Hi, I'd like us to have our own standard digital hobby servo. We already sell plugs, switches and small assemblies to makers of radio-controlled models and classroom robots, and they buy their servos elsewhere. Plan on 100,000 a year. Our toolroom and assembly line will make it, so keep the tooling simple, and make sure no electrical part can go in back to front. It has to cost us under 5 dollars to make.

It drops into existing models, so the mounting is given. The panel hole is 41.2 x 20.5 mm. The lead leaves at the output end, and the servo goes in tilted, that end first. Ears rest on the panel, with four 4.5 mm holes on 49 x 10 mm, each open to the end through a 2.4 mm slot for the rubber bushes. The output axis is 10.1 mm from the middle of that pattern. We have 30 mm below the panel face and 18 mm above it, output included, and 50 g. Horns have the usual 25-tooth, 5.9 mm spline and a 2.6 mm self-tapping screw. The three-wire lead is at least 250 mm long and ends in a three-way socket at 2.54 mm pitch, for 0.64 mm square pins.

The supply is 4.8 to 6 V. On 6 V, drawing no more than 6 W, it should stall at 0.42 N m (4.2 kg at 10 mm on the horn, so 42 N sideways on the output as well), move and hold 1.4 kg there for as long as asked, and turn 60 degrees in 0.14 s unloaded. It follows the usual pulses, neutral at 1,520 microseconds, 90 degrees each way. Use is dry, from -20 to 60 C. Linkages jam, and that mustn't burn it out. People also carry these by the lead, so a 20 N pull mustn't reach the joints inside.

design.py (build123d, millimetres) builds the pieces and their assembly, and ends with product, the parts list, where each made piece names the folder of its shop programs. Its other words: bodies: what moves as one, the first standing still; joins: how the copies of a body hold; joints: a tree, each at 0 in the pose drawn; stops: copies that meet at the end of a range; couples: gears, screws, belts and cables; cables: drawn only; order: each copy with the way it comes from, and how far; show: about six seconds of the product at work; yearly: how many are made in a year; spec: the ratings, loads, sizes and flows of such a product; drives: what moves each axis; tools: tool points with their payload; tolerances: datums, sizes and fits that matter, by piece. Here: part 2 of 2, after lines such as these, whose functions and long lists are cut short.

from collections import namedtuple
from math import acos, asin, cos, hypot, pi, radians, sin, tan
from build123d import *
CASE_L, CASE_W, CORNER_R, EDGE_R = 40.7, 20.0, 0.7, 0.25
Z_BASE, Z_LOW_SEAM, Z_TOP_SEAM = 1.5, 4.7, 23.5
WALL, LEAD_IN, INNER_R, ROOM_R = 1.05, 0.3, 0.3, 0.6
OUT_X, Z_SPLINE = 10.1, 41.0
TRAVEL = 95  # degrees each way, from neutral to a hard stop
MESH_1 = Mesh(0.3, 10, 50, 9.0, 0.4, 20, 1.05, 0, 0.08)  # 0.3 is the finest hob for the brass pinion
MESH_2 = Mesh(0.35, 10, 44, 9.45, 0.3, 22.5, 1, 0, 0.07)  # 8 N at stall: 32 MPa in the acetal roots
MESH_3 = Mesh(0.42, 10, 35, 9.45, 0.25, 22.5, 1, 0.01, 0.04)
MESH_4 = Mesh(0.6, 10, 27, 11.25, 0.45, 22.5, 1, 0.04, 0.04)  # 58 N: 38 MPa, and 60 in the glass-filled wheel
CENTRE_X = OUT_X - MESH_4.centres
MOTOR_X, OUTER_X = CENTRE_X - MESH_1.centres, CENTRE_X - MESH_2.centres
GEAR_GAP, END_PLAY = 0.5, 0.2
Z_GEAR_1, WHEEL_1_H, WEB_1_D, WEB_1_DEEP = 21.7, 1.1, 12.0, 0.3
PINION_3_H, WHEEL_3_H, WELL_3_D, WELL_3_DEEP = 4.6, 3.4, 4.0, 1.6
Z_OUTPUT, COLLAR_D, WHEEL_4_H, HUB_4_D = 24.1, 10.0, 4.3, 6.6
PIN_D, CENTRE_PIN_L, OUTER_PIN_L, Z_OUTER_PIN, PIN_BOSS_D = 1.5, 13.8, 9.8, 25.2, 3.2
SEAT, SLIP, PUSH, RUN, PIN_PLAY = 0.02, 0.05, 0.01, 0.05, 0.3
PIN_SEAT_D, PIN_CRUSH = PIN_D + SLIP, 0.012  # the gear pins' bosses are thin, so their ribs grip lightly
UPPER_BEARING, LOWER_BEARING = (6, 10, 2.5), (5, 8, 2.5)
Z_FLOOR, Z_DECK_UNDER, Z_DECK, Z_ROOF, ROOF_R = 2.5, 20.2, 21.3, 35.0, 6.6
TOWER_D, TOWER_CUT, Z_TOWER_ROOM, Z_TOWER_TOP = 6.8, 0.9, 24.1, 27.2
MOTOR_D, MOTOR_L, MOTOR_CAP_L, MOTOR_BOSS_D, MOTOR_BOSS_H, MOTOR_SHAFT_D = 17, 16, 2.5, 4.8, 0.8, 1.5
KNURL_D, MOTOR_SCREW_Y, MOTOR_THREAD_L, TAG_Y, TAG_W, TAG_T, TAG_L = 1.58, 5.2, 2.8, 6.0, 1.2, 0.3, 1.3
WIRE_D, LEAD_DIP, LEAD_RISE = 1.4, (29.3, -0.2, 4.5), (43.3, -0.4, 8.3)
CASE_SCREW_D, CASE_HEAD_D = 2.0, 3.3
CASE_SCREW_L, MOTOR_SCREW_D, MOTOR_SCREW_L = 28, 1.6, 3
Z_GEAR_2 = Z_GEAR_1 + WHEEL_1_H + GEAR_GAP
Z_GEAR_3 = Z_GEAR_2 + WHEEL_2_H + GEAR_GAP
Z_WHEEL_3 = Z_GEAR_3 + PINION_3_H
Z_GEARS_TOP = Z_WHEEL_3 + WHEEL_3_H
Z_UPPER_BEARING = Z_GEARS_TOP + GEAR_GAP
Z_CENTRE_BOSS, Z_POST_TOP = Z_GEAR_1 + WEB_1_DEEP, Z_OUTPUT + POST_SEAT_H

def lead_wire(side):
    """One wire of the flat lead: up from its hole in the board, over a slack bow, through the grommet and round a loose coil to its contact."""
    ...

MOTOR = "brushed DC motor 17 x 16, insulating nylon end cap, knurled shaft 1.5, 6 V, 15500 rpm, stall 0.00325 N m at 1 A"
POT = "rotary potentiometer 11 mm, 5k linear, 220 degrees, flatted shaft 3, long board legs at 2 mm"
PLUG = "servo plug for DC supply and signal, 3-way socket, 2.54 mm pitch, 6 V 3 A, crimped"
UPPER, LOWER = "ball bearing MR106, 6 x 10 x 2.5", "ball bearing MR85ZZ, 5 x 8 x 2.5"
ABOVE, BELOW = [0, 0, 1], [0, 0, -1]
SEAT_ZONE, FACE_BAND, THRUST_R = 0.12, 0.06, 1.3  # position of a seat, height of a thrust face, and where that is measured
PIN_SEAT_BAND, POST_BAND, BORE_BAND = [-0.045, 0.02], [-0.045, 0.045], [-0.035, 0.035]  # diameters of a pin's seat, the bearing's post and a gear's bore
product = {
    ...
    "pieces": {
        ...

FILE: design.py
        "Output gear": {"folder": "output_gear", "material": "PA6-GF30", "finish": "black plastic"},
        "Drive plate": {"folder": "drive_plate", "material": "acetal (POM)", "finish": "orange plastic"},
        "Grommet": {"folder": "grommet", "material": "TPE", "finish": "black rubber"},
        "Control board": {"folder": "control_board", "material": "FR4", "finish": "green plastic"},
        "Motor": {"bought": MOTOR, "material": "steel", "finish": "zinc steel", "grams": 15.6,
                  "threads": [{"male": False, "d": MOTOR_SCREW_D, "pitch": 0.35, "from": [0, s * MOTOR_SCREW_Y, 0], "to": [0, s * MOTOR_SCREW_Y, -MOTOR_THREAD_L]} for s in (-1, 1)]},
        "Motor shaft": {"bought": MOTOR, "material": "steel", "finish": "steel", "grams": 0.3},
        "Potentiometer": {"bought": POT, "material": "PBT", "finish": "dark grey plastic", "grams": 1.2},
        "Potentiometer shaft": {"bought": POT, "material": "PBT", "finish": "black plastic", "grams": 0.2},
        "Upper bearing inner ring": {"bought": UPPER, "material": "bearing steel", "finish": "steel", "grams": 0.17},
        "Upper bearing outer ring": {"bought": UPPER, "material": "bearing steel", "finish": "steel", "grams": 0.4},
        "Lower bearing inner ring": {"bought": LOWER, "material": "bearing steel", "finish": "steel", "grams": 0.12},
        "Lower bearing outer ring": {"bought": LOWER, "material": "bearing steel", "finish": "steel", "grams": 0.2},
        "Centre pin": {"bought": "needle roller 1.5 x 13.8, hardened and ground, DIN 5402", "material": "bearing steel", "finish": "steel", "grams": 0.19},
        "Outer pin": {"bought": "needle roller 1.5 x 9.8, hardened and ground, DIN 5402", "material": "bearing steel", "finish": "steel", "grams": 0.14},
        "Case screw": {"bought": "thread-forming pan head screw for plastics 2 x 28, cross recess", "material": "steel", "finish": "zinc steel", "grams": 0.75,
                       "threads": [{"male": True, "d": CASE_SCREW_D, "pitch": -0.6, "from": [0, 0, Z_BASE - Z_TOP_SEAM + 2], "to": [0, 0, -CASE_SCREW_L]}]},
        "Motor screw, thread lock": {"bought": "ISO7045 M1.6x3"},
        "Plug": {"bought": PLUG, "material": "PBT", "finish": "black plastic", "grams": 0.3},
        "Plug contact": {"bought": PLUG, "material": "brass", "finish": "brass", "grams": 0.08},
    },
    # The teeth, pins and thrust faces are greased; the grease is no piece
    "bodies": {
        "case": ["Middle case-1"],
        "output": ["Output gear-1", "Drive plate-1", "Potentiometer shaft-1", "Upper bearing inner ring-1", "Lower bearing outer ring-1"],
        "third gear": ["Third gear-1"],
        "second gear": ["Second gear-1"],
        "first gear": ["First gear-1"],
        "rotor": ["Motor shaft-1", "Motor pinion-1"],
    },
    # The gear pins are pressed on crush ribs, so only the gears' bores have play: six in the deck, and four in the top cover, which lets go first.
    # The bearings and the drive plate are pressed on crush ribs; the deck's post and the output gear's shoulder keep the bearings from walking.
    # All solder is lead-free SAC305 (tin, 3 % silver, 0.5 % copper), with no-clean flux.
    "joins": [
        ["Motor pinion-1", "Motor shaft-1", "press"],
        *[[pin, piece, "press"] for pin in ("Centre pin-1", "Outer pin-1") for piece in ("Middle case-1", "Top cover-1")],
        ["Potentiometer-1", "Middle case-1", "snap"],
        ["Drive plate-1", "Output gear-1", "press"],
        ["Potentiometer shaft-1", "Drive plate-1", "press"],
        ["Lower bearing outer ring-1", "Output gear-1", "press"],
        ["Upper bearing outer ring-1", "Top cover-1", "press"],
        ["Control board-1", "Motor-1", "solder"],
        ["Control board-1", "Potentiometer-1", "solder"],
        ["Label-1", "Top cover-1", "glue"],
    ],
    "joints": [
        {"name": "output", "type": "hinge", "on": "case", "moves": "output", "at": [OUT_X, 0, Z_UPPER_BEARING], "axis": ABOVE, "range": [-TRAVEL, TRAVEL]},
        {"name": "third gear", "type": "hinge", "on": "case", "moves": "third gear", "at": [CENTRE_X, 0, Z_WHEEL_3], "axis": ABOVE},
        {"name": "second gear", "type": "hinge", "on": "case", "moves": "second gear", "at": [OUTER_X, 0, Z_WHEEL_3], "axis": ABOVE},
        {"name": "first gear", "type": "hinge", "on": "case", "moves": "first gear", "at": [CENTRE_X, 0, Z_GEAR_2], "axis": ABOVE},
        {"name": "rotor", "type": "hinge", "on": "case", "moves": "rotor", "at": [MOTOR_X, 0, Z_DECK_UNDER], "axis": ABOVE},
    ],
    "stops": [{"joint": "output", "at": s * TRAVEL, "between": ["Output gear-1", "Top cover-1"]} for s in (-1, 1)],
    "couples": [
        {"follows": "third gear", "drive": "output", "ratio": -MESH_4.wheel / MESH_4.pinion, "between": ["Third gear-1", "Output gear-1"]},
        {"follows": "second gear", "drive": "third gear", "ratio": -MESH_3.wheel / MESH_3.pinion, "between": ["Second gear-1", "Third gear-1"]},
        {"follows": "first gear", "drive": "second gear", "ratio": -MESH_2.wheel / MESH_2.pinion, "between": ["First gear-1", "Second gear-1"]},
        {"follows": "rotor", "drive": "first gear", "ratio": -MESH_1.wheel / MESH_1.pinion, "between": ["Motor pinion-1", "First gear-1"]},
    ],
    # 208 to 1 at 65 %, less 3 % in lead, bridge and shunt: 0.00325 N m and 15500 rpm give 0.42 N m at stall and, unloaded, 60 degrees in 0.14 s.
    # A third of the stall torque may last. With the motor held, teeth and bores let the output rock by 1.2 degrees.
    # At 60 C the motor stalls at 0.34 N m, which loads the acetal teeth to 31 MPa; they yield there at 40 to 45, and at 65 when cold.
    # There is no slip clutch: a blow on the horn of over 0.7 N m yields the teeth, as in any plastic-geared servo.
    "drives": [{"joint": "output", "by": ["Motor-1", "Motor shaft-1"], "rated": 0.14, "peak": 0.42, "speed": 440, "brake": False}],
    # Rail VIN: 4.8 to 6 V, 1 A at stall, from the receiver by the red and brown wires, for the bridge and the regulator.
    # Rail +3V3: 10 mA from the board's regulator, for the controller and the potentiometer.
    # Motor: driven by the board's four-MOSFET bridge, which also brakes it; its two tags are soldered into the board, each with 10 nF to ground.
    # Overload: the controller reads the bridge's current on a 50 milliohm shunt and limits it to 1 A. After 2 s over 0.5 A it holds it
    # to 0.35 A (0.7 W in the motor, which then levels off 30 K over the case) until the horn is free again.
    # Potentiometer: its three legs are soldered into the board, which also keeps its body from turning; the wiper goes to the controller's converter.
    # Command: the orange wire, pulses of 1520 us at neutral, to the controller's timer; it reaches 90 degrees each way, short of the stops.
    # There is no fuse, no guard against reversed supply and no stop circuit: cutting the supply stops the servo.
    "cables": [
        *[{"d": WIRE_D, "finish": finish, "through": lead_wire(side)} for side, finish in ((-1, "orange plastic"), (0, "red plastic"), (1, "#4a3228 plastic"))],
    ],
    "order": [
        {"put": ["Middle case-1"]},
        {"put": ["Centre pin-1", "Outer pin-1"], "from": ABOVE, "travel": 15},
        {"group": "motor", "steps": [{"put": ["Motor-1", "Motor shaft-1"]}, {"put": ["Motor pinion-1"], "from": ABOVE, "travel": 5}]},
        {"put": ["@motor"], "from": BELOW, "travel": 25},
        {"put": ["Motor screw, thread lock-1", "Motor screw, thread lock-2"], "from": ABOVE, "travel": 10},
        {"put": ["Potentiometer-1", "Potentiometer shaft-1"], "from": BELOW, "travel": 30},  # set to neutral
        {"put": ["First gear-1"], "from": ABOVE, "travel": 15},
        {"put": ["Second gear-1"], "from": ABOVE, "travel": 15},
        {"group": "output gear", "steps": [
            {"put": ["Output gear-1"]},
            {"put": ["Drive plate-1"], "from": BELOW, "travel": 6},
            {"put": ["Lower bearing inner ring-1", "Lower bearing outer ring-1"], "from": BELOW, "travel": 5}]},
        {"put": ["@output gear"], "from": ABOVE, "travel": 18},  # in mesh with nothing yet, so the funnel can turn it; an anvil backs the potentiometer
        {"put": ["Third gear-1"], "from": ABOVE, "travel": 18},
        {"group": "top cover", "steps": [
            {"put": ["Top cover-1"]},
            {"put": ["Upper bearing inner ring-1", "Upper bearing outer ring-1"], "from": BELOW, "travel": 14}]},
        {"put": ["@top cover"], "from": ABOVE, "travel": 20},
        {"put": ["Control board-1"], "from": BELOW, "travel": 10},  # its three wires pass the grommet and are soldered on first, lead-free (SAC305)
        {"put": ["Grommet-1"], "from": BELOW, "travel": 10},
        {"put": ["Bottom cover-1"], "from": BELOW, "travel": 10},
        {"put": [f"Case screw-{k}" for k in (1, 2, 3, 4)], "from": BELOW, "travel": 32},
        {"put": ["Label-1"], "from": ABOVE, "travel": 8},
        {"put": ["Plug-1", *[f"Plug contact-{k}" for k in (1, 2, 3)]], "from": ABOVE, "travel": 10},  # comes crimped on the lead
    ],
    "show": [
        {"move": {"output": 90}, "seconds": 1.2},
        {"move": {"output": -90}, "seconds": 2},
        {"move": {"output": 45}, "seconds": 1.2},
        {"move": {"output": -30}, "seconds": 0.9},
        {"move": {"output": 0}, "seconds": 0.7},
    ],
    # Seats and thrust faces keep to what moulding holds, with no step after it. Over its band a pin's seat never binds, and its ribs stay tight, by 0.07 at most.
    # Four thrust faces leave the gears 0.08 to 0.32 of end play (root sum of squares).
    # The other seats are placed from the centre pin's; bores and seats at their limits open a mesh by 0.15, where its contact ratio is still over 1.
    "tolerances": {
        "Middle case": {"datums": [[0, CASE_W / 2 - WALL / 2, Z_TOP_SEAM], [CENTRE_X, 0, Z_DECK], [OUT_X + LOWER_BEARING[0] / 2, 0, Z_OUTPUT + 1]],
                        "features": [{"at": [CENTRE_X, 0, Z_DECK], "d": PIN_SEAT_D, "size": PIN_SEAT_BAND},
                                     {"at": [OUTER_X, 0, Z_TOWER_TOP - 1], "d": PIN_SEAT_D, "size": PIN_SEAT_BAND, "position": SEAT_ZONE},
                                     {"at": [MOTOR_X, 0, Z_DECK - 0.4], "d": MOTOR_BOSS_D + SEAT, "size": [-SEAT, 0.06], "position": SEAT_ZONE},
                                     {"at": [OUT_X, 0, Z_OUTPUT + 1], "d": LOWER_BEARING[0] - PUSH, "size": POST_BAND, "position": SEAT_ZONE},
                                     *[{"at": [x + THRUST_R, 0, z], "place": FACE_BAND} for x, z in ((CENTRE_X, Z_CENTRE_BOSS), (OUTER_X, Z_TOWER_TOP))],
                                     {"at": [OUT_X + LOWER_BEARING[0] / 2 + 0.15, 0, Z_OUTPUT], "place": FACE_BAND}]},
        "Top cover": {"datums": [[0, CASE_W / 2 - WALL / 2, Z_TOP_SEAM], [CENTRE_X, 0, Z_GEARS_TOP], [OUT_X, 0, Z_UPPER_BEARING + 1]],
                      "features": [{"at": [CENTRE_X, 0, Z_GEARS_TOP], "d": PIN_SEAT_D, "size": PIN_SEAT_BAND},
                                   {"at": [OUTER_X, 0, Z_GEARS_TOP + 1], "d": PIN_SEAT_D, "size": PIN_SEAT_BAND, "position": SEAT_ZONE},
                                   {"at": [OUT_X, 0, Z_UPPER_BEARING + 1], "d": UPPER_BEARING[1] + 2 * SEAT, "size": [-2 * SEAT, 0.06], "position": SEAT_ZONE},
                                   *[{"at": [x + THRUST_R, 0, z + END_PLAY], "place": FACE_BAND} for x, z in ((CENTRE_X, Z_GEARS_TOP - WELL_3_DEEP), (OUTER_X, Z_GEARS_TOP))]]},
        **{gear: {"datums": [[THRUST_R, 0, z0], [0, 0, (z0 + z1) / 2]],
                  "features": [{"at": [0, 0, (z0 + z1) / 2], "d": PIN_D + RUN, "size": BORE_BAND}, {"at": [THRUST_R, 0, z1], "place": FACE_BAND}]}
           for gear, z0, z1 in (("First gear", WEB_1_DEEP, Z_GEAR_3 - Z_GEAR_1), ("Second gear", Z_TOWER_TOP - Z_GEAR_2, Z_GEARS_TOP - Z_GEAR_2),
                                ("Third gear", 0, PINION_3_H + WHEEL_3_H - WELL_3_DEEP))},
    },
    # Servos are rated at stall: 4.2 kg at 10 mm on a horn, held for seconds at 6 V; 1.4 kg there may last and be moved.
    "tools": [{"on": "Output gear-1", "at": [OUT_X, 0, Z_SPLINE], "payload_kg": 4.2}],
    "spec": {"grams": 43, "volts": 6, "watts": 6, "celsius": [-20, 60],
             "loads": [{"joint": "output", "newton_metres": 0.42}, {"on": "Output gear-1", "newtons": 42, "way": [0, 1, 0], "at": [OUT_X, 0, Z_SPLINE]}]},
}
